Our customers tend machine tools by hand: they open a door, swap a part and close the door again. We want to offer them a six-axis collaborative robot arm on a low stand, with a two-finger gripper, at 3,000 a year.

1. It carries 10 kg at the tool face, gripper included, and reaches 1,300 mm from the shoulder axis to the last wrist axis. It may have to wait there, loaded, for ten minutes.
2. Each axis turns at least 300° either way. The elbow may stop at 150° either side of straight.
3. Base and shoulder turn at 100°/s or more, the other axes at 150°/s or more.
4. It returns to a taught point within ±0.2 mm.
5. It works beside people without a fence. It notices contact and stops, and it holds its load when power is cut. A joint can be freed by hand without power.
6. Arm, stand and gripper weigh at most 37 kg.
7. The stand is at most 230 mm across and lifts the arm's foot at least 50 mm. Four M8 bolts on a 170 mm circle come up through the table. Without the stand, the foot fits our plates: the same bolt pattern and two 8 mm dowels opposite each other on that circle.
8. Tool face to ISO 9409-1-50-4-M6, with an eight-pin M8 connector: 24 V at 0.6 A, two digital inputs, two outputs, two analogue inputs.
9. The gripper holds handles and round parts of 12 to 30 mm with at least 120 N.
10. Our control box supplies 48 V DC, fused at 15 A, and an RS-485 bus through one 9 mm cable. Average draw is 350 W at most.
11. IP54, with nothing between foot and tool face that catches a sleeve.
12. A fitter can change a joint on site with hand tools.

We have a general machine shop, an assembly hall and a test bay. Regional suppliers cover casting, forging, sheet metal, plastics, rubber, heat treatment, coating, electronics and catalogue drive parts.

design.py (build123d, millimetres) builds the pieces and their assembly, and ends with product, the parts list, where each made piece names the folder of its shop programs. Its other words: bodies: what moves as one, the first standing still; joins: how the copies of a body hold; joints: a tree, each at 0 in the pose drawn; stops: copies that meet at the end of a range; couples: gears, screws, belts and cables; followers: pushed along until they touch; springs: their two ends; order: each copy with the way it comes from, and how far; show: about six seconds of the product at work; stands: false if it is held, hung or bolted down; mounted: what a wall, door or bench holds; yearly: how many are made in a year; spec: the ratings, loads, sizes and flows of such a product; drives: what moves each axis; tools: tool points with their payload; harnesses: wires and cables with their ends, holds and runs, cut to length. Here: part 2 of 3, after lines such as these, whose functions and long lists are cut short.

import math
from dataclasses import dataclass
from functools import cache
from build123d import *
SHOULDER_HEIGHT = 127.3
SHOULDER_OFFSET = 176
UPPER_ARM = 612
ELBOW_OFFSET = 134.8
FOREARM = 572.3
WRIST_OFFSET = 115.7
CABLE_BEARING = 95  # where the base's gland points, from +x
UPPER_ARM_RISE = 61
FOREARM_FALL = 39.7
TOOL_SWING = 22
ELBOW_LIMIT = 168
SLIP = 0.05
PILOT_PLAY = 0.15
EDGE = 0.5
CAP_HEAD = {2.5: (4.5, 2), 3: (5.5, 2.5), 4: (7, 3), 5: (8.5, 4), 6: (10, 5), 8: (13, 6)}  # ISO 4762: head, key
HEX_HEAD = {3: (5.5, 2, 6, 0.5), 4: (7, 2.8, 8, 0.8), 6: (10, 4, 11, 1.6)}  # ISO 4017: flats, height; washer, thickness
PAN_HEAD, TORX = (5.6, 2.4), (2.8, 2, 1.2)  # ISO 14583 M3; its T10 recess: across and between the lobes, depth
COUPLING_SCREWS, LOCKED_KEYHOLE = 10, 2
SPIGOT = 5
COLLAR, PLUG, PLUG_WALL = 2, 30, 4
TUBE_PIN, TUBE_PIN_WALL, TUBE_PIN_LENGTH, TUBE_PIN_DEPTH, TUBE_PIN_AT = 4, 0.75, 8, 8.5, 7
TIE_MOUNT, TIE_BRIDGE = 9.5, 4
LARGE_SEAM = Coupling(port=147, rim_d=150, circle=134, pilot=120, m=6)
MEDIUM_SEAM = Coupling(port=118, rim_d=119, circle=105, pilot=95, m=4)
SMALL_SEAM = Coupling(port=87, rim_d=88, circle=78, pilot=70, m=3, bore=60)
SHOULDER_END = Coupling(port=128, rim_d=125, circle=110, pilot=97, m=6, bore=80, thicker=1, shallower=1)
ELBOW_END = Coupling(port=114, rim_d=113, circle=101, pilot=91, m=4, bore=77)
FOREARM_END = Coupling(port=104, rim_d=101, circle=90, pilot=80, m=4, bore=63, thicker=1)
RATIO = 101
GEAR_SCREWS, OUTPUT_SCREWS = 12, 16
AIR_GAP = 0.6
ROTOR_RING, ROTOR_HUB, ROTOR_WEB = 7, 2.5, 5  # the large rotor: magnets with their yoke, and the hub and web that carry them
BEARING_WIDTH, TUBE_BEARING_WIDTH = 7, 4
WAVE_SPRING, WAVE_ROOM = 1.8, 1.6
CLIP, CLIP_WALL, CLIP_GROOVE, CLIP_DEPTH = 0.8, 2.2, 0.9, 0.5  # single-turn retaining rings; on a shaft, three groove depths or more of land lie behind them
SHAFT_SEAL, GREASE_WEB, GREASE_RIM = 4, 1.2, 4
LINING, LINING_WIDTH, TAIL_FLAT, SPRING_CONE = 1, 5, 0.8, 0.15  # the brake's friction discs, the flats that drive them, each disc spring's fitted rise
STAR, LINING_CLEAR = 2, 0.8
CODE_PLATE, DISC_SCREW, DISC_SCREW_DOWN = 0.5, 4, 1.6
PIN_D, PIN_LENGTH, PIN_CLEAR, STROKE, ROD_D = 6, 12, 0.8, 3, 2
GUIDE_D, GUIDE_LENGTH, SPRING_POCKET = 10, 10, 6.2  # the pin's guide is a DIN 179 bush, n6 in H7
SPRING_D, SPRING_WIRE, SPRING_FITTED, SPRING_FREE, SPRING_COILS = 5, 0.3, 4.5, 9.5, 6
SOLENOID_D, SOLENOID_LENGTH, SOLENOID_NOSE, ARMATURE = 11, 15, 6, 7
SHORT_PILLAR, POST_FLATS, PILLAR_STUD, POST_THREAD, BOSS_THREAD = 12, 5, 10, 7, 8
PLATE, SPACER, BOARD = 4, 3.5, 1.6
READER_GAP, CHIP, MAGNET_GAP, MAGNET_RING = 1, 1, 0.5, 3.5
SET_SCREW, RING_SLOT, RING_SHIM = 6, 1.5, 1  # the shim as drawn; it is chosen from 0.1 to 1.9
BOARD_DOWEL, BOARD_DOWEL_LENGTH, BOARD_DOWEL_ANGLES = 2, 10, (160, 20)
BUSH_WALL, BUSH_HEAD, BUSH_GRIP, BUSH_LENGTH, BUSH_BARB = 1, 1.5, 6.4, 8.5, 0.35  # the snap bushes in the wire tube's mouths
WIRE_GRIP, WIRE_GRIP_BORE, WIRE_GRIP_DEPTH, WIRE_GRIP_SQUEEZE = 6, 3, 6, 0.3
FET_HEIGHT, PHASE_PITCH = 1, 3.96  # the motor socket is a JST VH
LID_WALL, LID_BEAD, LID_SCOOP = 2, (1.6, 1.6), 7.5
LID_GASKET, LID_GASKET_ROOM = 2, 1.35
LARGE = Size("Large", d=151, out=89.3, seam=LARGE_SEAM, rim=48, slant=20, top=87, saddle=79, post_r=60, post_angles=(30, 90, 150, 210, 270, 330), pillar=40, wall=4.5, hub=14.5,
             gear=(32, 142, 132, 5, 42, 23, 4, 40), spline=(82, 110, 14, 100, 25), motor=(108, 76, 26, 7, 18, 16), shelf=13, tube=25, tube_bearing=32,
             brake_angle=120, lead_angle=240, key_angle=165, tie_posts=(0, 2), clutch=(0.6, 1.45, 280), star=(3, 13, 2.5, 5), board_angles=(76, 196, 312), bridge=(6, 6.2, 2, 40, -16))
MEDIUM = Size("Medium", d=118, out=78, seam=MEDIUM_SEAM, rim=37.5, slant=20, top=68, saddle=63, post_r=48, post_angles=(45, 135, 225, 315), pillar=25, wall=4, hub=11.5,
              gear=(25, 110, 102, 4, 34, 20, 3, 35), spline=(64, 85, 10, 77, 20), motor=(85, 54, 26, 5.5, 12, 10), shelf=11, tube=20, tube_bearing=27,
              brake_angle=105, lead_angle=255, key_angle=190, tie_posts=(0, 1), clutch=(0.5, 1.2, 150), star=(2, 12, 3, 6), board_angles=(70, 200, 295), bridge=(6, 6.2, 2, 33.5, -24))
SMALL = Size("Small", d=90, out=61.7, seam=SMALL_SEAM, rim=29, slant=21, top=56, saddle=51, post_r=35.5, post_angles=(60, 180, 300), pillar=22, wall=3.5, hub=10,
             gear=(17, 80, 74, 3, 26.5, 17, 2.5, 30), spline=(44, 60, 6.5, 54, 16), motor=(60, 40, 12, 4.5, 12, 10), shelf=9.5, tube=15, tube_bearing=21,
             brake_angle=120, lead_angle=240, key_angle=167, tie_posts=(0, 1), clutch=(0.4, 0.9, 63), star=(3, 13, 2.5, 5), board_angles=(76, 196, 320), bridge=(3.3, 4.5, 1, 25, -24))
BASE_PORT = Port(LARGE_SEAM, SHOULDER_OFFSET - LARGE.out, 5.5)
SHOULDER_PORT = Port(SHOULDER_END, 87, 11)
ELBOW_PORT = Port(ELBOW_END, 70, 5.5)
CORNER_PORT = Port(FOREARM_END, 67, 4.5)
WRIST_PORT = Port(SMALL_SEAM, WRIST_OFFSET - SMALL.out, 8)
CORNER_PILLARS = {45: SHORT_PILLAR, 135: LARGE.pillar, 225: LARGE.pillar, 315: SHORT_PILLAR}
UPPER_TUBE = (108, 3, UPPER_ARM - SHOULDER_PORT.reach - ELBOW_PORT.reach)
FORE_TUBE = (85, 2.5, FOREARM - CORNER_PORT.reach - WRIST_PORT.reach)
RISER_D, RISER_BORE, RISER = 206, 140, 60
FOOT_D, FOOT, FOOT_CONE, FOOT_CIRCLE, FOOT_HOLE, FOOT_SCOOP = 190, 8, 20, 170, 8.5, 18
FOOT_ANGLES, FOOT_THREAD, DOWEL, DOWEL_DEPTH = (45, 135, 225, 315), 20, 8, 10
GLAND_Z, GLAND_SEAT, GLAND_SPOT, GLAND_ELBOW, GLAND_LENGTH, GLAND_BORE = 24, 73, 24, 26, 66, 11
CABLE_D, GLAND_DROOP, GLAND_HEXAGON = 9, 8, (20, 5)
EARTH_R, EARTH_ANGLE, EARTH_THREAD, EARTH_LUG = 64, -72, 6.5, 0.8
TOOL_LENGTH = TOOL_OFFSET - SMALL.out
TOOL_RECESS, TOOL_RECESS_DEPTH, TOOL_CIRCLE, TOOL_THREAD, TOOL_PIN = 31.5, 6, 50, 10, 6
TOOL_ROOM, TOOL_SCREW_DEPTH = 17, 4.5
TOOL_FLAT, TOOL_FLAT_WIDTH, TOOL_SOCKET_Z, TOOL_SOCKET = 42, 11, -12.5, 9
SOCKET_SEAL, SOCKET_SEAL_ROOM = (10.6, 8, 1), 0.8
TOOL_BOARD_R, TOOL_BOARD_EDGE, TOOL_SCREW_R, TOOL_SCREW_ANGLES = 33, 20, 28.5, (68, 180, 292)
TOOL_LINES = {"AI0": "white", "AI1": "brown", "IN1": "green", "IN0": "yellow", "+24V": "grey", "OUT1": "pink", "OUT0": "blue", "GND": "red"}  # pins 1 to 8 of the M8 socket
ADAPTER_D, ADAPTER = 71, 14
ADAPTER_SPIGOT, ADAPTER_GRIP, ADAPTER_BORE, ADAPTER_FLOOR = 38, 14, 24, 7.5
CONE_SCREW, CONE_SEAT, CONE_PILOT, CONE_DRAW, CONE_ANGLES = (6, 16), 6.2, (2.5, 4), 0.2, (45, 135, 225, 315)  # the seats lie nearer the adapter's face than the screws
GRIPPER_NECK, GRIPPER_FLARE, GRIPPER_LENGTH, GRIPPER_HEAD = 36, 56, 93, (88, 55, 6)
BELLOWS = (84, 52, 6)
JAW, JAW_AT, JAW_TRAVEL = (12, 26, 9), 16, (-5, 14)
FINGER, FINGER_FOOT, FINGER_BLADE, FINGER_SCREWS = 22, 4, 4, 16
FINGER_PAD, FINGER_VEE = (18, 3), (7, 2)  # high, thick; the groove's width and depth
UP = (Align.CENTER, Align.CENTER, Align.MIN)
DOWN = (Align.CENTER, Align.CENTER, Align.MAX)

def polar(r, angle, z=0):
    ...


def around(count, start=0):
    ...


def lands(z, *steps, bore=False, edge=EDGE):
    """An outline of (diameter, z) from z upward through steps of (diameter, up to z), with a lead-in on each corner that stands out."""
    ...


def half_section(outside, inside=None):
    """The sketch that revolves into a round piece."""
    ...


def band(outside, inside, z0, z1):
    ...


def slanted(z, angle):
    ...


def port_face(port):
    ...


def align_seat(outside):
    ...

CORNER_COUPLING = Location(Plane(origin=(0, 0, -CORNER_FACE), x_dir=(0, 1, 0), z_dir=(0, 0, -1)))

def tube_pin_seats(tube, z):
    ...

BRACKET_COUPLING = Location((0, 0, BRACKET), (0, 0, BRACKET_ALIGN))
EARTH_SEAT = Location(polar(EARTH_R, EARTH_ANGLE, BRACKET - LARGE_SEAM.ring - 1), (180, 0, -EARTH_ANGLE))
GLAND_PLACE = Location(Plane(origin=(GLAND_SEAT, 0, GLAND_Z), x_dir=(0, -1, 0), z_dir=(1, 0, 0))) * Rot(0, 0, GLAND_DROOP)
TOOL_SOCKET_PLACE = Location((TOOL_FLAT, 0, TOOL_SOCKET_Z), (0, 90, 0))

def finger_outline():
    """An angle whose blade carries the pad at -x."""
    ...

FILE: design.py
def make_stator(s):
    with BuildPart() as stack:
        revolve(half_section(lands(s.stack_z, (s.stator_d, s.stack_z + s.stack), edge=0.3), [(s.stator_bore, s.stack_z), (s.stator_bore, s.stack_z + s.stack)]), Axis.Z)
        with Locations((0, 0, s.stack_z)):
            with PolarLocations(s.stator_bore / 2, s.slots):
                Box(2.4, 1.5, s.stack, align=UP, mode=Mode.SUBTRACT)
    return stack.part


def make_windings(s):
    with BuildPart() as coils:
        for z, face in ((s.stack_z - s.winding, s.stack_z - s.winding), (s.stack_z + s.stack, s.stack_z + s.stack + s.winding)):
            revolve(half_section(lands(z, (s.stator_d - 5, z + s.winding), edge=1), lands(z, (s.stator_bore + 2, z + s.winding), bore=True, edge=1)), Axis.Z)
            with Locations((0, 0, face)):
                with PolarLocations((s.stator_d + s.stator_bore) / 4, s.slots, s.lead_angle + 180 / s.slots):
                    Box(s.stator_d / 4, 1, s.winding, mode=Mode.SUBTRACT)
    return coils.part


def make_rotor(s):
    d, z0, z1 = s.stator_bore - 2 * AIR_GAP, s.stack_z - 1, s.stack_z + s.stack + 1
    with BuildPart() as rotor:
        revolve(half_section([(d, z0), (d, z1)], lands(z0, (s.rotor_seat, z1), bore=True)), Axis.Z)
        with Locations((0, 0, z0)):
            with PolarLocations(d / 2, s.poles):
                Box(4, 0.8, z1 - z0, align=UP, mode=Mode.SUBTRACT)  # between the magnets
        if s is LARGE:
            for span in ((z0, (z0 + z1 - ROTOR_WEB) / 2), ((z0 + z1 + ROTOR_WEB) / 2, z1)):
                revolve(band(d - 2 * ROTOR_RING, s.rotor_seat + 2 * ROTOR_HUB, *span), Axis.Z, mode=Mode.SUBTRACT)
    return rotor.part


def raceway(bore, outside, width, play=0):
    d = bore + 0.3 * (outside - bore) + play
    return [(d, 0.35 * width), (d - 0.15 * (outside - bore), 0.5 * width), (d, 0.65 * width)]


def make_inner_ring(bore, outside, width):
    track = raceway(bore, outside, width)
    with BuildPart() as ring:
        revolve(half_section([(track[0][0], 0), *track, (track[0][0], width)], lands(0, (bore, width), bore=True, edge=0.3)), Axis.Z)
    return ring.part


def make_outer_ring(bore, outside, width):
    """With the balls and the two seals, which lie below its faces"""
    track, race = raceway(bore, outside, width, SLIP), outside - 0.3 * (outside - bore)
    with BuildPart() as ring:
        revolve(half_section(lands(0, (outside, width), edge=0.3), [(race, 0), (race, 0.3), (track[0][0], 0.3), *track, (track[0][0], width - 0.3), (race, width - 0.3), (race, width)]), Axis.Z)
    return ring.part


def make_ring(outside, bore, height):
    with BuildPart() as ring:
        revolve(band(outside, bore, 0, height), Axis.Z)
    return ring.part


def make_lip_seal(lip, d, width):
    """Its lip points to +z."""
    with BuildPart() as seal:
        revolve(half_section(lands(0, (d, width)), [(lip + 2, 0), (lip, width - 1.5), (lip, width - 1), (lip + 1.5, width - 1), (lip + 3.5, 1.2), (d - 2.5, 1.2), (d - 2.5, width)]), Axis.Z)
    return seal.part


def make_clip(bore):
    """A single-turn retaining ring without lugs."""
    with BuildPart() as clip:
        revolve(band(bore + 2 * CLIP_WALL, bore, 0, CLIP), Axis.Z)
        Box(2, bore, CLIP, align=(Align.CENTER, Align.MIN, Align.MIN), mode=Mode.SUBTRACT)
    return clip.part


def make_friction_disc(s):
    with BuildPart() as disc:
        with BuildSketch() as bore:
            Circle(s.tail / 2 + SLIP)
            Rectangle(s.tail - 2 * (TAIL_FLAT - SLIP), s.lining_d, mode=Mode.INTERSECT)
        Cylinder(s.lining_d / 2, LINING, align=UP)
        extrude(bore.sketch, LINING, mode=Mode.SUBTRACT)
    return disc.part


def make_disc_spring(s):
    """Three cones in series. z = 0 is the friction disc's face; they are drawn a little into it, and as one piece"""
    thick, outside, bore, high = s.clutch[0], s.lining_d - 1, s.tail + 0.3, s.clutch[0] + SPRING_CONE
    with BuildPart() as spring:
        revolve(half_section([(outside, -SPRING_CONE), (outside, thick - SPRING_CONE), (bore + 1, high), (outside, high + SPRING_CONE), (outside, 2 * high + thick)],
                             [(bore, SPRING_CONE), (bore, high + thick), (outside - 1, 2 * high), (bore, 2 * high + SPRING_CONE), (bore, 3 * high)]), Axis.Z)
    return spring.part


def disc_screw_place(s):
    return Location((s.tail / 2 + DISC_SCREW, 0, s.code_hub - DISC_SCREW_DOWN), (0, 90, 0))


def make_code_disc(s):
    """It stands on the brake's retaining ring, which takes the spring's force into the shaft; its set screw bears on one of the flats."""
    with BuildPart() as disc:
        revolve(half_section(lands(0, (s.tail + 2 * DISC_SCREW, s.code_hub - CODE_PLATE), (s.disc_d, s.code_hub), edge=0), lands(0, (s.tail, s.code_hub), bore=True, edge=0.1)), Axis.Z)
        with Locations(disc_screw_place(s)):
            Hole(1, DISC_SCREW + 1)
    return disc.part


def ring_screw_place(s):
    """The cone point, a quarter of the thread across at its tip, sits in the wire tube's slot."""
    return Location(((s.ring_seat - SLIP - RING_SLOT + 2 / 4) / 2 + SET_SCREW, 0, MAGNET_RING / 2), (0, 90, 0))


def make_encoder_ring(s):
    with BuildPart() as ring:
        revolve(band(s.ring_d, s.ring_seat, 0, MAGNET_RING), Axis.Z)
        with Locations(ring_screw_place(s)):
            Hole(1, SET_SCREW + 1)
    return ring.part


def make_wire_bush(s):
    """z = 0 is the tube's mouth. The wires slide on its rounded head; four barbed fingers hold it."""
    bore, sleeve, head = s.tube_bore - 2 * BUSH_WALL, s.tube_bore - 2 * SLIP, s.ring_seat - 0.2
    outside = [(sleeve - 0.5, -BUSH_LENGTH), (s.tube_bore + 2 * BUSH_BARB, -BUSH_GRIP), (sleeve, -BUSH_GRIP), (sleeve, 0), (head, 0), (head, BUSH_HEAD)]
    with BuildPart() as bush:
        revolve(half_section(outside, [(bore + 0.6, -BUSH_LENGTH), (bore, -BUSH_GRIP), (bore, BUSH_HEAD)]), Axis.Z)
        for end, radius in ((0, 1.3), (-1, 0.5)):
            fillet(bush.edges().group_by(Axis.Z)[-1].sort_by(SortBy.RADIUS)[end], radius)
        with Locations((0, 0, -1)):
            with PolarLocations(bore / 2, 4, 45):
                Box(4 * BUSH_WALL, 0.6, BUSH_LENGTH, align=DOWN, mode=Mode.SUBTRACT)
    return bush.part


def make_pin_guide():
    with BuildPart() as bush:
        revolve(half_section(lands(0, (GUIDE_D, GUIDE_LENGTH), edge=0.6), lands(0, (PIN_D, GUIDE_LENGTH), bore=True, edge=0.3)), Axis.Z)
    return bush.part


def make_block(length, width, height):
    with BuildPart() as block:
        Box(length, width, height, align=UP)
    return block.part


def make_gap_pad(s):
    """Lies under a row of three power transistors."""
    return make_block(s.fet, 3 * s.phase_pins * PHASE_PITCH, SPACER - FET_HEIGHT + 0.3)


def make_tie_mount():
    """The wires run along x, over its bridge."""
    with BuildPart() as mount:
        Box(TIE_MOUNT, TIE_MOUNT, 1.5, align=UP)
        Box(6, 3.5, TIE_BRIDGE, align=UP)
        with Locations((0, 0, 1.5)):
            Box(3.2, TIE_MOUNT, 1.5, align=UP, mode=Mode.SUBTRACT)
    return mount.part


def make_solenoid():
    with BuildPart() as body:
        revolve(half_section(lands(-PLATE, (SOLENOID_NOSE, 0), (SOLENOID_D, SOLENOID_LENGTH)),
                             lands(-PLATE, (ROD_D + 0.1, 3), (5.1, 3 + ARMATURE + STROKE), (ROD_D + 0.1, SOLENOID_LENGTH), edge=0)), Axis.Z)
    return body.part


def make_plunger():
    """Drawn pulled in; its rear end is the button that frees the joint by hand."""
    tip = SMALL.pin_z + PIN_LENGTH - SMALL.plate_z - PLATE
    with BuildPart() as plunger:
        revolve(half_section(lands(tip, (ROD_D, 3), (5, 3 + ARMATURE), (ROD_D, SOLENOID_LENGTH + 0.5), edge=0.3)), Axis.Z)
    return plunger.part


def make_pillar(length):
    with BuildPart() as pillar:
        with BuildSketch():
            RegularPolygon(POST_FLATS / 2, 6, major_radius=False, rotation=30)
        extrude(amount=length)
        Cylinder(1.5, PILLAR_STUD, align=DOWN)
        with Locations((0, 0, length)):
            Hole(1.5, POST_THREAD)
    return pillar.part


def make_cap_screw(m, length):
    head, key = CAP_HEAD[m]
    with BuildPart() as screw:
        revolve(half_section([(0.8 * m, -length), (m, 0.1 * m - length), (m, 0), (head, 0), (head, 0.9 * m), (head - 0.2 * m, m)]), Axis.Z)
        with BuildSketch(Plane.XY.offset(m)):
            RegularPolygon(key / 2, 6, major_radius=False)
        extrude(amount=-0.55 * m, mode=Mode.SUBTRACT)
    return screw.part


def make_coupling_screw(c):
    flats, high, washer, thick = HEX_HEAD[c.m]
    with BuildPart() as screw:
        revolve(half_section([(0.8 * c.m, -c.screw), (c.m, 0.1 * c.m - c.screw), (c.m, 0), (washer, 0), (washer, thick)]), Axis.Z)
        with BuildSketch(Plane.XY.offset(thick)):
            RegularPolygon(flats / 2, 6, major_radius=False)
        extrude(amount=high)
    return screw.part


def make_pan_screw(length):
    (head, high), (across, between, deep) = PAN_HEAD, TORX
    with BuildPart() as screw:
        Cylinder(head / 2, high, align=UP)
        fillet(screw.edges().sort_by(Axis.Z)[-1], 1.2)
        Cylinder(1.5, length, align=DOWN)
        with BuildSketch(Plane.XY.offset(high)):
            Circle(across / 2)
            with PolarLocations(0.75 * between, 6):
                Circle(between / 4, mode=Mode.SUBTRACT)
        extrude(amount=-deep, mode=Mode.SUBTRACT)
    return screw.part


def make_set_screw(m, length, cone=False):
    outline = lands(-length, (m, 0), edge=0.12 * m)
    with BuildPart() as screw:
        revolve(half_section([(m / 4, -length), (m, 3 * m / 8 - length), *outline[2:]] if cone else outline), Axis.Z)
        with BuildSketch():
            RegularPolygon(m / 4, 6, major_radius=False)
        extrude(amount=-0.6 * m, mode=Mode.SUBTRACT)
    return screw.part


def make_dowel(d, length):
    with BuildPart() as dowel:
        revolve(half_section(lands(0, (d, length), edge=min(EDGE, d / 10))), Axis.Z)
    return dowel.part


# ---- Bought units in view
def make_tube_pin():
    """A coiled spring pin, 0.3 over its holes when free, which takes up their offset. z = 0 is the tube's skin; drawn as a plain sleeve"""
    with BuildPart() as pin:
        revolve(half_section(lands(-TUBE_PIN_LENGTH, (TUBE_PIN, 0), edge=0.3)), Axis.Z)
        Hole(TUBE_PIN / 2 - TUBE_PIN_WALL)
    return pin.part


def gland_swivel(play=0):
    """The elbow's stem, with the bead that keeps it in the nipple."""
    stem = GLAND_BORE + 3 + play
    return lands(1 - play / 2, (stem + 1, 2.5 + play / 2), (stem, GLAND_HEXAGON[1]), edge=0)


def make_gland_nipple():
    """It is screwed in by its hexagon while the elbow stands still."""
    flats, high = GLAND_HEXAGON
    with BuildPart() as nipple:
        revolve(half_section(lands(-10, (16, 1))), Axis.Z)
        with BuildSketch():
            RegularPolygon(flats / 2, 6, major_radius=False)
        extrude(amount=high)
        revolve(half_section(gland_swivel(SLIP)), Axis.Z, mode=Mode.SUBTRACT)
        Hole((GLAND_BORE + 1) / 2)
    return nipple.part


def make_cable_gland():
    """A swept elbow that swivels in its nipple, with its cap nut toward +x."""
    high = GLAND_HEXAGON[1]
    bend, nut = Axis((GLAND_ELBOW - high, 0, high), (0, 1, 0)), Location((0, 0, GLAND_ELBOW), (0, 90, 0))
    with BuildPart() as gland:
        revolve(half_section(gland_swivel()), Axis.Z)
        with BuildSketch(Plane.XY.offset(high)):
            Circle(9)
        revolve(axis=bend, revolution_arc=90)
        with BuildSketch(Plane.YZ.offset(GLAND_LENGTH - 20)):
            with Locations((0, GLAND_ELBOW)):
                RegularPolygon(11, 6, major_radius=False)
        extrude(amount=12)
        revolve(nut * half_section([(19, GLAND_ELBOW - high), (19, GLAND_LENGTH - 5), (13, GLAND_LENGTH)]), Axis(nut))
        revolve(nut * half_section(lands(GLAND_ELBOW - high, (GLAND_BORE + 1, GLAND_LENGTH - 10), (CABLE_D, GLAND_LENGTH), edge=0)), Axis(nut), mode=Mode.SUBTRACT)
        with BuildSketch(Plane.XY.offset(high)):
            Circle(GLAND_BORE / 2)
        revolve(axis=bend, revolution_arc=90, mode=Mode.SUBTRACT)
        revolve(band(GLAND_BORE + 1, 0, 0, high), Axis.Z, mode=Mode.SUBTRACT)
    return gland.part


def make_tool_socket():
    with BuildPart() as socket:
        revolve(half_section(lands(-7, (8, SOCKET_SEAL_ROOM), (10, 1.5), (8, TOOL_SOCKET), edge=0.2)), Axis.Z)
        with Locations((0, 0, 3)):
            Cylinder(3, TOOL_SOCKET, align=UP, mode=Mode.SUBTRACT)
            with Locations((0, 0), *[polar(1.9, a) for a in around(7)]):
                Cylinder(0.3, 4, align=UP)
    return socket.part


def make_gripper_plug():
    """An angled M8 plug; its cable leaves toward +x."""
    with BuildPart() as plug:
        revolve(half_section(lands(2, (11, 19), edge=1)), Axis.Z)
        with Locations(Location((0, 0, 14), (0, 90, 0))):
            Cone(4, 3, 12, align=UP)
        Cylinder(4, TOOL_SOCKET, align=UP, mode=Mode.SUBTRACT)
    return plug.part


def make_gripper_body():
    wide, high, corner = GRIPPER_HEAD
    with BuildPart() as body:
        revolve(half_section([(ADAPTER_D - 2, 0), (ADAPTER_D, 1), (ADAPTER_D, GRIPPER_NECK)]), Axis.Z)
        with BuildSketch(Plane.XY.offset(GRIPPER_NECK)):
            RectangleRounded(ADAPTER_D - 1, ADAPTER_D - 1, ADAPTER_D / 2 - 1)
        with BuildSketch(Plane.XY.offset(GRIPPER_FLARE)):
            RectangleRounded(wide, high, corner)
        loft()
        extrude(body.faces().sort_by(Axis.Z)[-1], GRIPPER_LENGTH - GRIPPER_FLARE)
        fillet(body.edges().group_by(Axis.Z)[-1], 1.5)
        revolve(half_section([(ADAPTER_SPIGOT + 1, 0), (ADAPTER_SPIGOT, EDGE), (ADAPTER_SPIGOT, ADAPTER_GRIP + 1)]), Axis.Z, mode=Mode.SUBTRACT)
        with Locations(*SET_SCREW_PLACES):
            Cylinder(CONE_SCREW[0] / 2, (ADAPTER_D - ADAPTER_SPIGOT) / 2 + 1, align=DOWN, mode=Mode.SUBTRACT)
        with Locations((0, -TOOL_CIRCLE / 2)):
            Hole(TOOL_PIN / 2, TOOL_PIN + 1)
        span = 2 * (JAW_AT + JAW_TRAVEL[1]) + JAW[0]
        with Locations((0, 0, GRIPPER_LENGTH)):
            Box(span, JAW[1] + 0.1, 4, align=DOWN, mode=Mode.SUBTRACT)  # the jaws' T-slot
            with Locations((0, 0, -4)):
                Box(span, JAW[1] + 8.1, 8.1, align=DOWN, mode=Mode.SUBTRACT)
    return body.part


SET_SCREW_PLACES = [Rot(0, 0, a) * Location((ADAPTER_D / 2, 0, ADAPTER_GRIP / 2), (0, 90, 0)) for a in CONE_ANGLES]
CONE_SUNK = (ADAPTER_D - ADAPTER_SPIGOT + PILOT_PLAY + CONE_SEAT) / 2 - CONE_DRAW - CONE_SCREW[0] / 8 - CONE_SCREW[1]


def make_gripper_bellows():
    wide, high, thick = BELLOWS
    with BuildPart() as bellows:
        with BuildSketch(Plane.XY.offset(GRIPPER_LENGTH)):
            RectangleRounded(wide, high, 5)
            Rectangle(2 * (JAW_AT + JAW_TRAVEL[1]) + JAW[0] + 1, JAW[1] + 1, mode=Mode.SUBTRACT)
        extrude(amount=thick)
    return bellows.part


def make_gripper_jaw():
    """z = 0 is the face for the finger; the rack runs past the other jaw."""
    long, wide, proud = JAW
    with BuildPart() as jaw:
        Box(long, wide, proud + 4.05, align=DOWN)
        with BuildSketch(Plane.XY.offset(-proud - 4.05)):
            with Locations((long / 2, 0.2)):
                Rectangle(3.5 * long, wide / 2 + 3.8, align=(Align.MAX, Align.MIN))
        extrude(amount=-8)
        with Locations((-long / 2, 0, -proud - 4.45)):
            Box(3 * long, 2 * wide, 1, align=(Align.MAX, Align.CENTER, Align.MIN), mode=Mode.SUBTRACT)
        with GridLocations(0, FINGER_SCREWS, 1, 2):
            Hole(2, 8)
    return jaw.part


# ---- Where the axes lie
def frame(origin, x, z):
    return Location(Plane(origin=origin, x_dir=x, z_dir=z))


def point(place, *xyz):
    return [round(v, 3) for v in (place * Pos(*xyz)).position]


def way(place, *xyz):
    return [round(v, 6) for v in (place * Pos(*xyz)).position - place.position]


SIDE, PLUMB = Vector(0, 1, 0), Vector(0, 0, 1)
UPPER_WAY = Vector(-1, 0, 0).rotate(Axis.Y, UPPER_ARM_RISE)
FORE_WAY = Vector(-1, 0, 0).rotate(Axis.Y, -FOREARM_FALL)
FLOOR = Rot(0, 0, CABLE_BEARING)
FOOT_PLACE = FLOOR * Pos(0, 0, RISER)
J1 = frame(PLUMB * (RISER + SHOULDER_HEIGHT), SIDE, PLUMB)
J2 = frame(J1.position + SIDE * SHOULDER_OFFSET, UPPER_WAY, SIDE)
J3 = frame(J2.position + UPPER_WAY * UPPER_ARM, -UPPER_WAY, SIDE)
CORNER = frame(J3.position - SIDE * ELBOW_OFFSET, FORE_WAY, -SIDE)
J4 = frame(CORNER.position + FORE_WAY * FOREARM, -FORE_WAY, -SIDE)
J5 = frame(J4.position + SIDE * WRIST_OFFSET, -SIDE, PLUMB)
J6 = frame(J5.position - PLUMB * WRIST_OFFSET, PLUMB, polar(1, TOOL_SWING))
TOOL = J6 * Location((0, 0, -SMALL.out), (0, 0, 180))
TOOL_FACE = TOOL * Location((0, 0, -TOOL_LENGTH), (180, 0, 0))
GRIPPER = TOOL_FACE * Location((0, 0, ADAPTER), (0, 0, 90))

# ---- The copies, what holds them and the order they go in
PLACES, JOINS, JOINTS, COUPLES, FOLLOWERS, STOPS, SPRINGS, DRIVES = {}, [], [], [], [], [], [], []
BODIES = {name: [] for name in ("base", "shoulder", "upper arm", "forearm", "wrist 1", "wrist 2", "tool")}
RATINGS = {  # motor: lasting and peak N m, A rms, rpm; joint: lasting N m through a gear of 75%, the controller's limit, degrees a second
    LARGE: (3.6, 7, 16, 2100, 270, 330, 120),
    MEDIUM: (1.9, 4, 12, 3100, 140, 150, 180),
    SMALL: (0.5, 1.2, 3.5, 3100, 37, 56, 180),
}
# The large motor's lasting torque takes 15.5 kPa of shear in its air gap, 75.4 across and 26 long; a shut motor gives about 16.
# The elbow's 140 N m take 15.9, in a gap 53.4 across and 26 long.
GEAR_TORQUES = {LARGE: (281, 433, 841), MEDIUM: (140, 204, 369), SMALL: (51, 70, 143)}  # the high-torque series: average, repeated peak, momentary
# The brakes slip at 2 x 0.4 x spring force x lining radius = 4, 1.9 and 0.66 N m. That is 407, 188 and 66 N m at the joints:
# 1.6 times the 252 and 119 N m of the stretched, loaded arm at shoulder and elbow, and under the gears' repeated peak.
# The disc springs are squeezed by 2.1, 1.65 and 1.05, and are 0.45 from flat. With the stack 0.28 short and 0.1 of wear, 396, 177 and 54 N m are left.


def fit(piece, body, *places):
    """Notes copies of a piece on a body, and gives their names."""
    known = PLACES.setdefault(piece, [])
    names = [f"{piece}-{len(known) + k + 1}" for k in range(len(places))]
    known += places
    BODIES.setdefault(body, []).extend(names)
    return names


def join(first, second, how):
    JOINS.append([first[0], second[0], how])


def put(copies, place=None, side=1, travel=150):
    """A step of the order: the copies come along the z of place, from that side."""
    return {"put": copies} if place is None else {"put": copies, "from": way(place, 0, 0, side), "travel": travel}


def group(name, *steps):
    return {"group": name, "steps": list(steps)}


def dressed_lid(s, at, body):
    gasket = fit(f"{s.name} lid gasket", body, at * slanted(s.rim, s.slant).offset((LID_GASKET_ROOM - LID_GASKET) / 2).location)
    lid = fit(f"{s.name} lid", body, at)
    screws = fit("Lid screw", body, *[at * Pos(polar(s.post_r, a, s.boss_z + LID_WALL)) for a in s.post_angles])
    return [put(gasket, at, 1, 80), put(lid, at, 1, 80), put(screws, at, 1, 25)]

def module(name, s, casting, at, coupling, fixed, turning, base_side=False, gripped=False):
    """One joint. fixed is the body of its housing, turning that of its output, which lies on coupling;
    base_side if the output looks toward the base, gripped if the wire grip takes the place of the bush at the output."""
    size, rotor_body, star_body, plunger_body, pin_body = s.name, f"{name} rotor", f"{name} star", f"{name} brake", f"{name} pin"
    level = lambda z: at * Pos(0, 0, z)
    spots = lambda r, angles, z: [at * Rot(0, 0, a) * Pos(r, 0, z) for a in angles]
    brake = lambda z: spots(s.pin_r, [s.brake_angle], z)[0]
    keyed = lambda z: level(z) * Rot(0, 0, s.key_angle)
    flipped = lambda places: [place * Rot(180, 0, 0) for place in places]
    output = coupling * Pos(0, 0, s.out)

    def bearing(kind, z, outer, inner):
        return fit(f"{size} {kind} outer ring", outer, level(z)) + fit(f"{size} {kind} inner ring", inner, level(z))

    housing = fit(casting, fixed, at)
    stator = fit(f"{size} stator", fixed, at) + fit(f"{size} windings", fixed, at)
    wave_spring = fit(f"{size} wave spring", turning, level(s.spline_z - BEARING_WIDTH - WAVE_ROOM))
    bore_clip = fit(f"{size} bore clip", fixed, level(s.bearing_z - CLIP))
    shaft_clip = fit(f"{size} shaft clip", rotor_body, level(s.bearing_top))
    grease_wall = fit(f"{size} grease wall", fixed, at)
    shaft_seal = fit(f"{size} shaft seal", fixed, *flipped([level(s.seal_z + SHAFT_SEAL)]))
    shaft = fit(f"{size} motor shaft", rotor_body, keyed(0))
    rotor = fit(f"{size} rotor", rotor_body, at)
    rear = bearing("shaft bearing", s.bearing_z, fixed, rotor_body)
    front = bearing("shaft bearing", s.spline_z - BEARING_WIDTH, turning, rotor_body)
    race = fit(f"{size} crossed roller bearing", fixed, at)
    flexspline = fit(f"{size} flexspline", fixed, at)
    spline = fit(f"{size} circular spline", turning, output)
    cam = fit(f"{size} wave generator", rotor_body, at)
    gear_screws = fit(f"{size} gear screw", fixed, *flipped(spots(s.gear_circle / 2, around(GEAR_SCREWS, s.gear_start), s.race_z)))
    seal = fit(f"{size} lip seal", fixed, level(s.front))
    flange = fit(f"{size} output flange", turning, coupling)
    tube = fit(f"{size} wire tube", turning, keyed(0))
    output_screws = fit(f"{size} output screw", turning, *flipped(coupling * Pos(polar(s.spline_circle / 2, a)) for a in around(OUTPUT_SCREWS, 180 / OUTPUT_SCREWS)))
    friction = fit(f"{size} friction disc", rotor_body, keyed(s.star_z - LINING), keyed(s.star_z + STAR))
    star = fit(f"{size} brake star", star_body, level(s.star_z) * Rot(0, 0, s.brake_angle + 180 / s.star[0]))
    disc_spring = fit(f"{size} disc spring", rotor_body, level(s.spring_z))
    brake_clip = fit(f"{size} brake clip", rotor_body, level(s.clip_z))
    disc = fit(f"{size} code disc", rotor_body, keyed(s.disc_z))
    disc_screw = fit("Disc set screw", rotor_body, keyed(s.disc_z) * disc_screw_place(s) * Pos(0, 0, -TAIL_FLAT))
    guide = fit("Pin guide", fixed, brake(s.guide_z))
    spring = fit("Brake spring", fixed, brake(s.pin_z - SPRING_FITTED))
    plate = fit(f"{size} cooling plate", fixed, level(s.plate_z))
    board_dowels = fit("Board dowel", fixed, *spots(s.screw_r, BOARD_DOWEL_ANGLES, s.plate_z))
    steady = bearing("tube bearing", s.plate_z + 1, fixed, turning)
    solenoid = fit("Brake solenoid", fixed, brake(s.plate_z + PLATE))
    plunger = fit("Brake plunger", plunger_body, brake(s.plate_z + PLATE))
    pin = fit("Brake pin", pin_body, brake(s.pin_z))
    pillars = fit(f"Pillar {s.pillar}", fixed, *spots(s.post_r, s.post_angles, s.plate_z + PLATE))
    pad = fit(f"{size} gap pad", fixed, *[level(s.plate_z + PLATE) * Pos(s.motor_socket) * Pos(x, 0) for x in (-s.fet_x, s.fet_x)])
    spacers = fit("Board spacer", fixed, *spots(s.screw_r, s.board_angles, s.plate_z + PLATE))
    board = fit(f"{size} drive board", fixed, level(s.board_z))
    optic = fit("Motor encoder reader", fixed, *spots(s.optic_r, [s.brake_angle], s.shaft_end + READER_GAP))
    chip = fit("Output encoder reader", fixed, *spots(s.chip_r, [180], s.board_z + BOARD))
    board_screws = fit("Board screw", fixed, *spots(s.screw_r, s.board_angles, s.board_z + BOARD))
    shim = fit(f"{size} encoder shim", turning, level(s.ring_z - RING_SHIM))  # the reader's height over the tube's shoulder is gauged, and the shim chosen for the gap
    magnet = fit(f"{size} encoder ring", turning, ring_place := keyed(s.ring_z))
    ring_screw = fit("Encoder set screw", turning, ring_place * ring_screw_place(s))
    rear_bush = fit(f"{size} wire bush", turning, keyed(s.tube_end))
    front_bush = [] if gripped else fit(f"{size} wire bush", turning, *flipped([keyed(s.tube_start)]))

    for first, second in ((stator, housing), (rotor, shaft), (tube, flange), (steady, plate), (pad, plate), (pad[1:], plate)):
        join(first, second, "glue")
    for first, second in ((rear[1:], shaft), (front[1:], shaft), (cam, shaft), (grease_wall, housing)):
        join(first, second, "press")
    for first, second in ((seal, housing), (shaft_seal, grease_wall)):
        join(first, second, "press")  # drawn at the size of their bores
    for first, second in ((guide, housing), (board_dowels, plate), (board_dowels[1:], plate)):
        join(first, second, "press")  # n6 and m6 in H7, with retaining compound; drawn at the nominal size
    for bush in rear_bush + front_bush:
        join([bush], tube, "snap")
    join(optic, board, "solder")
    join(chip, board, "solder")

    centre, axis = point(at, 0, 0, 0), way(at, 0, 0, 1)
    bend = UPPER_ARM_RISE + FOREARM_FALL
    on, moves = (turning, fixed) if base_side else (fixed, turning)
    JOINTS.append({"name": name, "type": "hinge", "on": on, "moves": moves, "at": centre, "axis": axis, "range": [bend - ELBOW_LIMIT, bend + ELBOW_LIMIT] if s is MEDIUM else [-360, 360]})
    JOINTS.append({"name": rotor_body, "type": "hinge", "on": fixed, "moves": rotor_body, "at": centre, "axis": axis})
    # The disc spring squeezes the star between the two friction discs, which slip on it when the pin stops it at speed.
    JOINTS.append({"name": star_body, "type": "hinge", "on": rotor_body, "moves": star_body, "at": point(at, 0, 0, s.star_z + STAR / 2), "axis": axis, "holds_by": friction[:1] + star})
    slide = lambda body, z: {"name": body, "type": "slide", "on": fixed, "moves": body, "at": point(brake(z), 0, 0, 0), "axis": axis, "range": [0, STROKE]}
    JOINTS.append({**slide(plunger_body, s.plate_z + PLATE), "holds_by": solenoid + plunger})  # held down only while powered
    JOINTS.append(slide(pin_body, s.back - STROKE))
    FOLLOWERS.append({"joint": pin_body, "between": pin + plunger, "toward": 1})
    STOPS.extend({"joint": plunger_body, "at": end, "between": plunger + solenoid} for end in (0, STROKE))
    SPRINGS.append({"copy": spring[0], "from": [fixed, point(brake(s.pin_z), 0, 0, -SPRING_FITTED)], "to": [pin_body, point(brake(s.pin_z), 0, 0, 0)]})
    COUPLES.append({"follows": rotor_body, "drive": name, "ratio": -RATIO if base_side else RATIO, "between": cam + (flexspline if base_side else spline), "unit": True})
    DRIVES.append({"joint": name, "by": [stator[0], rotor[0]], **dict(zip(("rated", "peak", "speed"), RATINGS[s][4:])), "brake": True})

    ahead, behind = (lambda copies: put(copies, at, -1)), (lambda copies: put(copies, at, 1, 90))
    aside = [group(f"{name} shaft", put(shaft), behind(rotor)),
             group(f"{name} wall", put(grease_wall), ahead(shaft_seal)),
             group(f"{name} output", put(flange), ahead(tube), put(wave_spring, at)),
             group(f"{name} plate", put(plate), behind(board_dowels), behind(steady), behind(solenoid + plunger)),
             group(f"{name} board", put(board), ahead(optic), behind(chip))]
    steps = [put(housing), behind(guide), *map(ahead, (rear, bore_clip, stator, [f"@{name} shaft"])), behind(shaft_clip),
             *map(ahead, ([f"@{name} wall"], race + flexspline + spline + cam, gear_screws, front, seal, [f"@{name} output"], output_screws)),
             *map(behind, (friction[:1], star, friction[1:], disc_spring, brake_clip, disc)), put(disc_screw, keyed(s.disc_z) * disc_screw_place(s), 1, s.d / 2),
             *map(behind, (spring, pin, [f"@{name} plate"], pillars, pad, spacers, [f"@{name} board"], board_screws, shim, magnet)),  # the plate goes on its bosses with thermal paste
             put(ring_screw, ring_place * ring_screw_place(s), 1, s.d / 2), *[ahead([bush]) for bush in front_bush], behind(rear_bush)]
    return {"name": name, "size": s, "at": at, "aside": aside, "steps": steps, "lid": dressed_lid(s, at, fixed),
            "board": board[0], "plate": plate[0], "pillars": pillars, "windings": stator[1], "solenoid": solenoid[0], "last": ring_screw[0]}


def coupled(name, aside, steps, c, place, body, outside, cover, port_moves=False):
    """Builds a group and twists it onto a coupling. cover is the joint's size at a turning seam, or the gasket's name at a tube's end."""
    screws = put(fit(f"Coupling screw M{c.m}", body, *[place * Rot(0, 0, a) * Location((c.circle / 2, 0, c.rim), (0, 0, 30)) for a in c.angles]), place, 1, 30)
    side = -1 if port_moves else 1
    twist = {**put([f"@{name}"], place, side, 40), "turn": {"at": point(place, 0, 0, 0), "axis": way(place, 0, 0, 1), "angle": -side * c.twist}}
    length = 2 * math.ceil(((outside - c.pilot) / 2 + 0.5) / 2)
    align = put(fit(f"Alignment screw {length}", body, place * align_seat(outside)), place * align_seat(outside), 1, 30)
    bands = [fit(piece, body, place) for piece in ([cover] if isinstance(cover, str) else [f"{cover.name} slide ring", f"{cover.name} flat ring"])]
    built = [group(name, *steps, screws)] if port_moves else [screws, group(name, *steps)]
    return [*aside, *built, twist, align, *[{"put": copies, "in_place": "opened"} for copies in bands]]


def tie_seat(c, place):
    """In the bore of an end ring, on the side of the lids that its wires lead to."""
    return place * Location((math.sqrt((c.bore / 2) ** 2 - (TIE_MOUNT / 2) ** 2), 0, c.neck), (0, -90, 0))


def arm_tube(name, tube, body, first, second):
    """A tube bonded and pinned on its two end rings, each given as (piece, coupling, place)."""
    pipe = fit(name, body, first[2] * Pos(0, 0, first[1].neck + COLLAR))
    steps = [put(pipe)]
    for piece, c, place in (first, second):
        join(ring := fit(piece, body, place), pipe, "glue")
        join(mount := fit("Tie mount", body, tie_seat(c, place)), ring, "glue")
        steps += [put(ring, place, -1, 50), put(mount, place, -1, 30)]
        for seat in tube_pin_seats(tube, c.neck + COLLAR + TUBE_PIN_AT):
            join(pin := fit("Tube pin", body, place * seat), ring, "press")  # driven while the bond is wet
            steps.append(put(pin, place * seat, 1, 20))
    return steps


for end in ("Shoulder", "Elbow", "Forearm", "Wrist"):
    join([f"{end} gasket-1"], [f"{end} end ring-1"], "press")  # stretched on by hand


def on_port(at, port):
    return at * port_face(port).location


SEAMS = [FOOT_PLACE * BRACKET_COUPLING, on_port(J1, BASE_PORT), CORNER * CORNER_COUPLING, on_port(J5, WRIST_PORT), on_port(J6, WRIST_PORT), TOOL]
ENDS = [on_port(J2, SHOULDER_PORT), on_port(J3, ELBOW_PORT), on_port(CORNER, CORNER_PORT), on_port(J4, WRIST_PORT)]

riser = fit("Riser", "base", FLOOR)
bracket = fit("Base bracket", "base", FOOT_PLACE)
gland = fit("Cable gland", "base", FOOT_PLACE * GLAND_PLACE) + fit("Gland nipple", "base", FOOT_PLACE * GLAND_PLACE)
EARTH_PLACE = FOOT_PLACE * EARTH_SEAT
earth = fit("Earth screw", "base", EARTH_PLACE * Pos(0, 0, EARTH_LUG))
dowels = fit("Foot dowel", "base", *[FOOT_PLACE * Pos(polar(FOOT_CIRCLE / 2, a, -DOWEL_DEPTH)) for a in around(2)])
foot_bolts = fit("Foot bolt", "base", *[FOOT_PLACE * Pos(polar(FOOT_CIRCLE / 2, a, FOOT)) for a in FOOT_ANGLES])
for dowel in dowels:
    join([dowel], riser, "press")  # m6 in H7, drawn at the nominal size

MODULES = [
    module("base", LARGE, "Base housing", J1, SEAMS[0], "shoulder", "base", base_side=True),
    module("shoulder", LARGE, "Shoulder housing", J2, SEAMS[1], "upper arm", "shoulder", base_side=True),
    module("elbow", MEDIUM, "Elbow housing", J3, SEAMS[2], "upper arm", "forearm"),
    module("wrist 1", SMALL, "Wrist housing", J4, SEAMS[3], "forearm", "wrist 1"),
    module("wrist 2", SMALL, "Wrist housing", J5, SEAMS[4], "wrist 1", "wrist 2"),
    module("wrist 3", SMALL, "Wrist housing", J6, SEAMS[5], "wrist 2", "tool", gripped=True),
]
BUILT = [(f"{m['name']} joint", m["aside"], m["steps"]) for m in MODULES]

upper_steps = arm_tube("Upper arm tube", UPPER_TUBE, "upper arm", ("Shoulder end ring", SHOULDER_END, ENDS[0]), ("Elbow end ring", ELBOW_END, ENDS[1]))
fore_steps = arm_tube("Forearm tube", FORE_TUBE, "forearm", ("Forearm end ring", FOREARM_END, ENDS[2]), ("Wrist end ring", SMALL_SEAM, ENDS[3]))
corner_steps = [put(fit("Elbow counterpart", "forearm", CORNER)),
                put([fit(f"Pillar {length}", "forearm", CORNER * Rot(0, 0, a) * Pos(MEDIUM.post_r, 0, MEDIUM.boss_z - length))[0] for a, length in CORNER_PILLARS.items()], CORNER)]
LOCK_PLACE = ENDS[1] * Rot(0, 0, ELBOW_END.angles[LOCKED_KEYHOLE] + ELBOW_END.twist) * Pos(ELBOW_END.circle / 2, 0, 0)
lock = fit("Elbow locking piece", "upper arm", LOCK_PLACE)
join(lock, ["Elbow end ring-1"], "glue")  # medium threadlocker
elbow_steps = coupled(*BUILT[2], ELBOW_END, ENDS[1], "upper arm", ELBOW_END.port, "Elbow gasket", port_moves=True)
elbow_steps.insert(-1, {"put": lock, "path": [way(LOCK_PLACE, 0, 0, ELBOW_END.rim + 0.25), way(LOCK_PLACE, 30, 0, 0)]})

WIRE_GRIP_PLACE = TOOL * Pos(0, 0, WIRE_GRIP_DEPTH - SPIGOT - 1)
wire_grip = fit("Wire grip", "tool", WIRE_GRIP_PLACE)
join(wire_grip, ["Small wire tube-3"], "press")
TOOL_BOARD_PLACE = TOOL * Pos(0, 0, SPACER - TOOL_ROOM)
sealed_socket = group("tool socket", put(fit("Tool socket", "tool", TOOL * TOOL_SOCKET_PLACE)),
                      put(fit("Socket seal", "tool", TOOL * TOOL_SOCKET_PLACE * Pos(0, 0, (SOCKET_SEAL_ROOM - SOCKET_SEAL[2]) / 2)), TOOL * TOOL_SOCKET_PLACE, -1, 15))
tool_steps = [put(fit("Tool flange", "tool", TOOL)),
              put(["@tool socket"], TOOL * TOOL_SOCKET_PLACE, 1, 30),
              put(fit("Board spacer", "tool", *[TOOL * Pos(polar(TOOL_SCREW_R, a, -TOOL_ROOM)) for a in TOOL_SCREW_ANGLES]), TOOL),
              put(fit("Tool board", "tool", TOOL_BOARD_PLACE), TOOL),
              put(fit("Board screw", "tool", *[TOOL_BOARD_PLACE * Pos(polar(TOOL_SCREW_R, a, BOARD)) for a in TOOL_SCREW_ANGLES]), TOOL)]

PLUG_PLACE = TOOL * TOOL_SOCKET_PLACE * Rot(0, 0, -55)
JAW_PLACES = {body: GRIPPER * Rot(0, 0, a) * Pos(JAW_AT, 0, GRIPPER_LENGTH + JAW[2]) for body, a in (("left jaw", 0), ("right jaw", 180))}
adapter = fit("Gripper adapter", "tool", TOOL_FACE)
tool_pin = fit("Tool dowel", "tool", TOOL_FACE * Pos(TOOL_CIRCLE / 2, 0, -TOOL_PIN))
gripper = fit("Gripper body", "tool", GRIPPER) + fit("Gripper bellows", "tool", GRIPPER)
jaws = [fit("Gripper jaw", body, place)[0] for body, place in JAW_PLACES.items()]
plug = fit("Gripper plug", "tool", PLUG_PLACE)
join(tool_pin, ["Tool flange-1"], "press")  # m6 in H7, drawn at the nominal size
fingers = [fit("Finger", body, place) + fit("Finger pad", body, place * Location((finger_outline()[0][0], 0, FINGER - FINGER_PAD[0] / 2), (0, -90, 0))) for body, place in JAW_PLACES.items()]
for finger, pad in fingers:
    join([pad], [finger], "glue")
gripper_steps = [put(tool_pin, TOOL_FACE), put(adapter, TOOL_FACE),
                 put(fit("Adapter screw", "tool", *[TOOL_FACE * Pos(polar(TOOL_CIRCLE / 2, a, ADAPTER_FLOOR)) for a in around(4, 45)]), TOOL_FACE),
                 put(gripper + jaws, GRIPPER),
                 *[put(fit("Gripper set screw", "tool", GRIPPER * place * Pos(0, 0, -CONE_SUNK)), GRIPPER * place, 1, 25) for place in SET_SCREW_PLACES],
                 *[group(f"{body} finger", put([finger]), put([pad], PLACES["Finger pad"][k], 1, 20)) for k, (body, (finger, pad)) in enumerate(zip(JAW_PLACES, fingers))],
                 *[put([f"@{body} finger"], GRIPPER) for body in JAW_PLACES],
                 put([name for body, place in JAW_PLACES.items() for name in fit("Finger screw", body, *[place * Pos(0, y * FINGER_SCREWS / 2, FINGER_FOOT) for y in (-1, 1)])], GRIPPER),
                 put(plug, PLUG_PLACE, 1, 30)]
for (body, place), jaw in zip(JAW_PLACES.items(), jaws):
    JOINTS.append({"name": body, "type": "slide", "on": "tool", "moves": body, "at": point(place, 0, 0, -JAW[2] - 8), "axis": way(place, 1, 0, 0), "range": list(JAW_TRAVEL)})
    STOPS.append({"joint": body, "at": JAW_TRAVEL[1], "between": [jaw, gripper[0]]})
STOPS.append({"joint": "left jaw", "at": JAW_TRAVEL[0], "between": [pad for _, pad in fingers]})
COUPLES.append({"follows": "right jaw", "drive": "left jaw", "ratio": 1, "between": jaws[::-1], "unit": True})  # by the pinion between the two racks
DRIVES.append({"joint": "left jaw", "by": [gripper[0], jaws[0]], "rated": 140, "peak": 140, "speed": 225, "brake": True})

# The housings stay as cast, so their threads are 2 to 3 diameters long. At 100 MPa of shear those of the gear screws (9, 4.5 and 2 N m; 9, 5.6 and 3.3 kN)
# strip at 14.7, 10.4 and 6.7 kN, and those of the couplings (8, 2.6 and 1.3 N m; 6.7, 3.3 and 2.2 kN) at 15.5, 7.2 and 5.1 kN or more.
ORDER = [  # every screw and pillar but the lid and earth screws goes in with medium threadlocker
    put(riser), put(dowels, FLOOR), group("foot", put(bracket), put(gland, FOOT_PLACE * GLAND_PLACE, 1, 40), put(earth, EARTH_PLACE, 1, 40)), put(["@foot"], FLOOR), put(foot_bolts, FLOOR),
    *coupled(*BUILT[0], LARGE_SEAM, SEAMS[0], "base", LARGE_SEAM.rim_d, LARGE),
    *coupled(*BUILT[1], LARGE_SEAM, SEAMS[1], "shoulder", LARGE_SEAM.port, LARGE),
    *coupled("upper arm", [], upper_steps, SHOULDER_END, ENDS[0], "upper arm", SHOULDER_END.port, "Shoulder gasket"),
    *elbow_steps,
    *coupled("counterpart", [], corner_steps, MEDIUM_SEAM, SEAMS[2], "forearm", MEDIUM.d, MEDIUM, port_moves=True),
    *coupled("forearm", [], fore_steps, FOREARM_END, ENDS[2], "forearm", FOREARM_END.port, "Forearm gasket"),
    *coupled(*BUILT[3], SMALL_SEAM, ENDS[3], "forearm", SMALL_SEAM.port, "Wrist gasket", port_moves=True),
    *coupled(*BUILT[4], SMALL_SEAM, SEAMS[3], "wrist 1", SMALL_SEAM.port, SMALL, port_moves=True),
    *coupled(*BUILT[5], SMALL_SEAM, SEAMS[4], "wrist 2", SMALL_SEAM.port, SMALL, port_moves=True),
    put(wire_grip, TOOL, -1, 20),
    *coupled("tool flange", [sealed_socket], tool_steps, SMALL_SEAM, SEAMS[5], "tool", SMALL_SEAM.rim_d, SMALL, port_moves=True),
    *[step for m in MODULES for step in m["lid"]], *dressed_lid(MEDIUM, CORNER, "forearm"),
    *gripper_steps,
]


# ---- Electrics
# 48 V, fused at 15 A in the control box, which gives 20 A for seconds and limits the power of all axes together: through the arm cable, and from
#   board to board. At rated torque and top speed a large joint takes 15.7 A, the elbow 12.2 and a wrist 3.2. Two AWG18 PTFE pairs on JST VH
#   (20 A) reach the shoulder, one AWG16 pair on XT30 (15 A, 30 peak) the elbow. Behind the elbow's 10 A fuse an AWG18 pair on JST VH (10 A)
#   feeds the wrists, and behind wrist 3's 1.5 A fuse an AWG24 pair the tool. The box and the pendant are left out.
# Bus: RS-485 on a twisted pair from end to end. The box's emergency stop slows the arm, then cuts the 48 V, and all six brake pins rise.
# Earth: a core of the arm cable and its screen's drain wire, to a screw in the base bracket.
# 12 V, 0.6 A: each drive board's converter. It reaches gate driver and brake solenoid only while the board's second processor permits it.
# 3.3 V, 0.11 A: a step-down converter on the 12 V, which loses 0.06 W, for both processors, bus and encoders. The turn that a joint stands on is stored at power-off, so an
#   unpowered joint may be moved by half a turn at most.
# 24 V, 0.6 A: the tool board's converter, to the gripper (motor, brake and sensor inside) through the M8 socket and the gripper cable.
# Motors, 16, 12 and 3.5 A (19.5, 12.5 and 5.2 A at the joints' torque limits): the 100 V bridge of the joint's board, by the motor's leads on J5.
# Brake solenoids: the board's brake transistor, by their leads on J6. The 7 V coil gets the full 12 V for 0.1 s (0.38 A), and is then pulsed at 50% (0.19 A, 1.1 W).
#   At 100 C it pulls in with 0.68 N against 0.27 of spring and weight, and holds with 1.06 N against 0.61.
# Motor and output encoders: their readers are soldered to the board.
# Through the joints the supply wires and the bus pair lie loose, so that each twists by itself; all are fine-stranded, in PTFE, and slide on nylon bushes.
BOX_FUSE, WRIST_FUSE, TOOL_FUSE, WRIST_AMPS, TOOL_AMPS = 15, 10, 1.5, 3.2, 0.4
COIL_OHMS, COIL_AMPS = 32, 0.19
BUS_WIRE = "AWG26 PTFE flex twisted pair"  # 0.87 across, as the JST GH contact takes it; a lay of 15 and no jacket, so that a joint's turn hardly changes it
SUPPLY_WIRE = "AWG18 PTFE flex"
MOTOR_WIRE = {LARGE: "AWG18", MEDIUM: "AWG20", SMALL: "AWG22"}
TAILS = {LARGE: (38, 50, 145, 56), MEDIUM: (34, 40, 115, 53), SMALL: (28, 26, 105, 48)}  # free lengths: supply, bus, motor, brake
PORT_SIDE, TUBE_SIDE = 0, 1
OTHER_SOCKETS = {("shoulder", PORT_SIDE): ("J7", 50), ("elbow", PORT_SIDE): ("J1", 35), ("wrist 3", TUBE_SIDE): ("J7", 35)}  # those that are no JST VH, with their free lengths
TWO_PAIRS, ONE_PAIR, XT30_PAIR = (1, 2, 3, 4), (1, 2), (2, 1)  # the pins of 48 V, then those of ground


def spot(m, r, angle, z):
    return point(m["at"], *polar(r, angle, z))


def tie_level(s):
    return min(s.boss_z - 7, s.board_z + 22)


def twisted(*via):
    return {"via": list(via), "cover": "twisted"}


def board_end(m, side, tag, late={}, **more):
    """A tie on a lid pillar, and the two plugs behind it."""
    s, angle = m["size"], m["size"].tie_angles[side]
    socket, tail = OTHER_SOCKETS.get((m["name"], side), (f"J{2 * side + 1}", TAILS[s][0]))
    plug = lambda ref: {"board": m["board"], "ref": ref, "keyed": "the tie keeps it at its own socket; like sockets are in parallel", **late, **more}
    tie = {"tie": m["pillars"][s.tie_posts[side]], "at": spot(m, s.post_r - POST_FLATS / 2 - s.tube / 8, angle, tie_level(s)), "along": way(m["at"], *polar(1, angle + 90, 0.6)), **late}
    over = lambda r: spot(m, (r + s.post_r - 5) / 2, angle + 22, tie_level(s) + 5)
    return {"ends": {f"{tag} power": plug(socket), f"{tag} bus": plug(f"J{2 * side + 2}")}, "holds": {tag: tie},
            "runs": [[tag, tail, over(s.power_r), f"{tag} power"], twisted(tag, TAILS[s][1], over(s.bus_r), f"{tag} bus")]}


def through_tube(m):
    """From the tie, in a spiral over the board and along the axis to the output."""
    s, angle = m["size"], m["size"].tie_angles[TUBE_SIDE]
    crown = s.tube_end + 0.85 * s.tube
    return [spot(m, 0.65 * s.post_r, angle - 42, crown), spot(m, 0.25 * s.post_r, angle - 70, crown - 2), spot(m, 0, 0, s.tube_end - 3), spot(m, 0, 0, -s.out)]


def through_port(m):
    """From the side port, past the motor's cup and through the notch in plate and board to the tie."""
    s = m["size"]
    return [spot(m, s.notch_r + 2, 0, s.plate_z - 6), spot(m, s.notch_r + 0.5, 0, s.board_z), spot(m, s.post_r - 2, s.tie_angles[PORT_SIDE] / 2, tie_level(s) - 6)]


def tube_ties(*ends):
    """The ties in the end rings of an arm's tube."""
    seats = {k: tie_seat((SHOULDER_END, ELBOW_END, FOREARM_END, SMALL_SEAM)[k], ENDS[k]) for k in ends}
    return {f"ring {k + 1}": {"tie": f"Tie mount-{k + 1}", "at": point(seat, 0, 0, TIE_BRIDGE + 2.5), "along": way(seat, 1, 0, 0)} for k, seat in seats.items()}


def harness(name, after, *parts, **more):
    return {"name": name, "after": after, "runs": [run for part in parts for run in part.get("runs", [])],
            **{key: {k: v for part in parts for k, v in part.get(key, {}).items()} for key in ("ends", "holds")}, **more}


def supply_wires(first, second, pins, wire, amps, plus="+48V"):
    pairs = len(pins) // 2
    poles = [(plus, "red")] * pairs + [("GND", "black")] * pairs
    return [[net, f"{first}.{pin}", f"{second}.{pin}", f"{wire} {colour}", round(amps / pairs, 1)] for pin, (net, colour) in zip(pins, poles)]


def bus_wires(first, second, start=1, end=1):
    return [[net, f"{first}.{start + k}", f"{second}.{end + k}", f"{BUS_WIRE} {colour}", 0.05] for k, (net, colour) in enumerate((("BUS_A", "orange"), ("BUS_B", "white")))]


def link(name, near, side, far, runs, wire, amps, pins=ONE_PAIR, ties=None, plus="+48V"):
    """From one side of a board to the next board, which it reaches through its port, or at the shoulder through its tube. An arm's tube gets its wires on the bench."""
    far_side, last = TUBE_SIDE if far["size"] is LARGE else PORT_SIDE, {"after": f"@{far['name']} joint"}
    threaded = {"fitted_in_place": True} if near["size"] is SMALL else {}  # a wrist's wire tube passes the contacts, but not their housing
    ends = board_end(near, side, "a", last, **threaded), board_end(far, far_side, "b", last)
    return harness(name, list(ties.values())[-1]["tie"] if ties else last["after"], *ends, {"holds": ties or {}, "runs": runs},
                   wires=supply_wires("a power", "b power", pins, wire, amps, plus) + bus_wires("a bus", "b bus"))


def motor_leads(m):
    s, count = m["size"], 3 * m["size"].phase_pins
    root = m["at"] * Rot(0, 0, s.lead_angle) * Pos(s.stator_d / 2 - 2.5, 0, s.lead_floor + s.winding / 2)
    ends = {"motor": {"on": m["windings"], "by": "lead", "at": point(root, 0, 0, 0), "out": way(root, 1, 0, 0),
                      "pins": {str(k + 1): point(root, 0, (k % 3 - 1) * 2.4, (k // 3 - (s.phase_pins - 1) / 2) * 2.4) for k in range(count)}},
            "drive": {"board": m["board"], "ref": "J5", "fitted_in_place": True}}
    crown = s.board_z + 16 + 0.45 * s.tube
    arch = [spot(m, s.lead_way, s.lead_angle, z) for z in (s.back, s.board_z)]  # behind the guard
    arch += [spot(m, 0.75 * s.board_r, s.lead_angle + 18, crown - 3), spot(m, 0.6 * s.board_r, s.lead_angle + 58, crown)]
    wires = [["UVW"[k // s.phase_pins], f"motor.{k + 1}", f"drive.{k + 1}", f"{MOTOR_WIRE[s]} silicone {('yellow', 'blue', 'brown')[k // s.phase_pins]}", RATINGS[s][2] / s.phase_pins] for k in range(count)]
    return harness(f"{m['name'].capitalize()} motor", m["last"], {"ends": ends, "runs": [["motor", TAILS[s][2], *arch, "drive"]]}, wires=wires)


def brake_leads(m):
    """The solenoid seats at any angle of its thread. It is drawn at the worst, with the leads facing away from their socket and led round the can."""
    s = m["size"]
    root = m["at"] * Location(polar(s.pin_r, s.brake_angle, s.plate_z + PLATE + SOLENOID_LENGTH), (0, 0, s.brake_angle - 50))
    ends = {"coil": {"on": m["solenoid"], "by": "lead", "at": point(root, SOLENOID_D / 2, 0, -2), "out": way(root, 1, 0, 0), "row": way(root, 0, 1, 0), "pitch": 1.3},
            "drive": {"board": m["board"], "ref": "J6"}}
    wires = [[net, f"coil.{pin}", f"drive.{pin}", f"AWG26 silicone {colour}", COIL_AMPS] for net, pin, colour in (("+12V_SAFE", 1, "red"), ("COIL", 2, "black"))]
    wrap = [point(root, *polar(SOLENOID_D / 2 + 2.5, a, z)) for a, z in ((-55, -2), (-100, -1), (-145, 1))]
    return harness(f"{m['name'].capitalize()} brake", m["last"], {"ends": ends, "runs": [["coil", TAILS[s][3], *wrap, "drive"]]}, wires=wires)


def arm_cable(m):
    """Its jacket ends behind the gland's seal, and its cores go on up the base joint's tube."""
    place = FOOT_PLACE * GLAND_PLACE
    wires = supply_wires("strip", "b power", TWO_PAIRS, SUPPLY_WIRE, BOX_FUSE) + bus_wires("strip", "b bus", start=5)
    wires += [["PE", "strip.7", "earth.1", f"{SUPPLY_WIRE} green-yellow", 0], ["PE", "strip.8", "earth.1", "AWG24 PTFE flex grey", 0]]  # the second is the screen's drain wire
    ends = {"box": {"by": "open", "at": [72, -192, 7], "out": [0.15, 0.8, 0.58]},
            "earth": {"on": earth[0], "by": "ring M3", "at": point(EARTH_PLACE, 0, 0, 0), "out": way(EARTH_PLACE, -1, 0, 0), "row": way(EARTH_PLACE, 0, 0, 1), "fitted_in_place": True},
            "strip": {"on": gland[0], "by": "strip", "at": point(place, GLAND_LENGTH - 24, 0, GLAND_ELBOW), "along": way(place, -1, 0, 0)}}
    holds = {"gland": {"by": gland[0], "at": point(place, GLAND_LENGTH - 5, 0, GLAND_ELBOW), "along": way(place, -1, 0, 0)}}
    inside = [point(place, 6.5, 0, GLAND_ELBOW - 6.5), point(place, 0, 0, -10), point(FOOT_PLACE, 25, 0, 8), *through_tube(m)[::-1]]
    runs = [["box", 352, [97, -104, 38], [110, -45, 49], [112, 16, 56], [100, 78, 66], "gland", 19, "strip"], ["strip", 395, *inside, "b"], ["strip", 150, *inside[:2], "earth"]]
    finer = {"AWG26": " 0.14 mm2", "AWG24": " 0.22 mm2"}
    cores = [[net, str(pin), str(pin), kind.split()[-1] + finer.get(kind.split()[0], ""), amps] for pin, (net, _, _, kind, amps) in enumerate(wires, 1)]
    return harness("Arm cable", earth[0], {"ends": ends, "holds": holds, "runs": runs}, board_end(m, TUBE_SIDE, "b", {"after": "@base joint"}, fitted_in_place=True), wires=wires,
                   cables=[{"kind": "5xAWG18 PTFE flex screened robot cable with a twisted pair, white", "colour": "white", "d": CABLE_D, "from": "box", "to": "strip", "cores": cores}])


def tool_harnesses(m):
    level, lines = TOOL_SOCKET_Z + 3, list(enumerate(TOOL_LINES.items(), 1))
    amps = lambda net: 0.6 if net in ("+24V", "GND") else 0.05
    grip = {"by": wire_grip[0], "at": point(WIRE_GRIP_PLACE, 0, 0, WIRE_GRIP / 2), "along": way(TOOL, 0, 0, -1), "after": wire_grip[0]}
    inlet = {"ends": {"tool": {"board": "Tool board-1", "ref": "J1"}}, "holds": {"grip": grip}, "runs": [["a", 160, *through_tube(m)[:-1], "grip", 40, "tool"]]}
    leads = {"ends": {"socket": {"on": "Tool socket-1", "by": "lead", "at": point(TOOL * TOOL_SOCKET_PLACE, 0, 0, -7), "out": way(TOOL, -1, 0, 0),
                                 "pins": {str(pin): point(TOOL * TOOL_SOCKET_PLACE, *polar(1.9 * (pin < 8), 360 / 7 * pin, -7)) for pin, _ in lines}},
                      "board": {"board": "Tool board-1", "ref": "J2", "fitted_in_place": True}}, "runs": [["socket", 35, point(TOOL, TOOL_BOARD_EDGE, 0, level), "board"]]}
    entry = TOOL * Location(polar(ADAPTER_D / 2, 75, -TOOL_LENGTH - ADAPTER - 14), (0, 0, 100))
    loop = [point(TOOL, *p) for p in ((25, -40, -35), (-20, -42, -37), (-52, -5, -34), (-42, 38, -42), (-14, 56, -54))]
    cord = {"ends": {"plug": {"on": "Tool socket-1", "drawn": plug[0], "by": "M8 8", "at": point(PLUG_PLACE, 12, 0, 14), "out": way(PLUG_PLACE, 0, 0, 1), "exit": way(PLUG_PLACE, 1, 0, 0)},
                     "gripper": {"on": gripper[0], "by": "mould", "at": point(entry, 0, 0, 0), "out": way(entry, 1, 0, 0)}}, "runs": [["plug", 275, *loop, "gripper"]]}
    return [harness("Tool link", f"@{m['name']} joint", board_end(m, TUBE_SIDE, "a", {"after": "@tool flange"}), inlet,
                    wires=supply_wires("a power", "tool", ONE_PAIR, "AWG24 PTFE flex", TOOL_AMPS, "+48V_TOOL>+48V") + bus_wires("a bus", "tool", end=3)),
            harness("Tool socket leads", "Tool board-1", leads, wires=[[net, f"socket.{pin}", f"board.{pin}", f"AWG28 PTFE {colour}", amps(net)] for pin, (net, colour) in lines]),
            harness("Gripper cable", plug[0], cord, cables=[{"kind": "8x0.08 cable", "colour": "black", "d": 4, "from": "plug", "to": "gripper",
                                                             "cores": [[net, str(pin), str(pin), colour, amps(net)] for pin, (net, colour) in lines]}])]


BASE, SHOULDER, ELBOW, WRIST_1, WRIST_2, WRIST_3 = MODULES
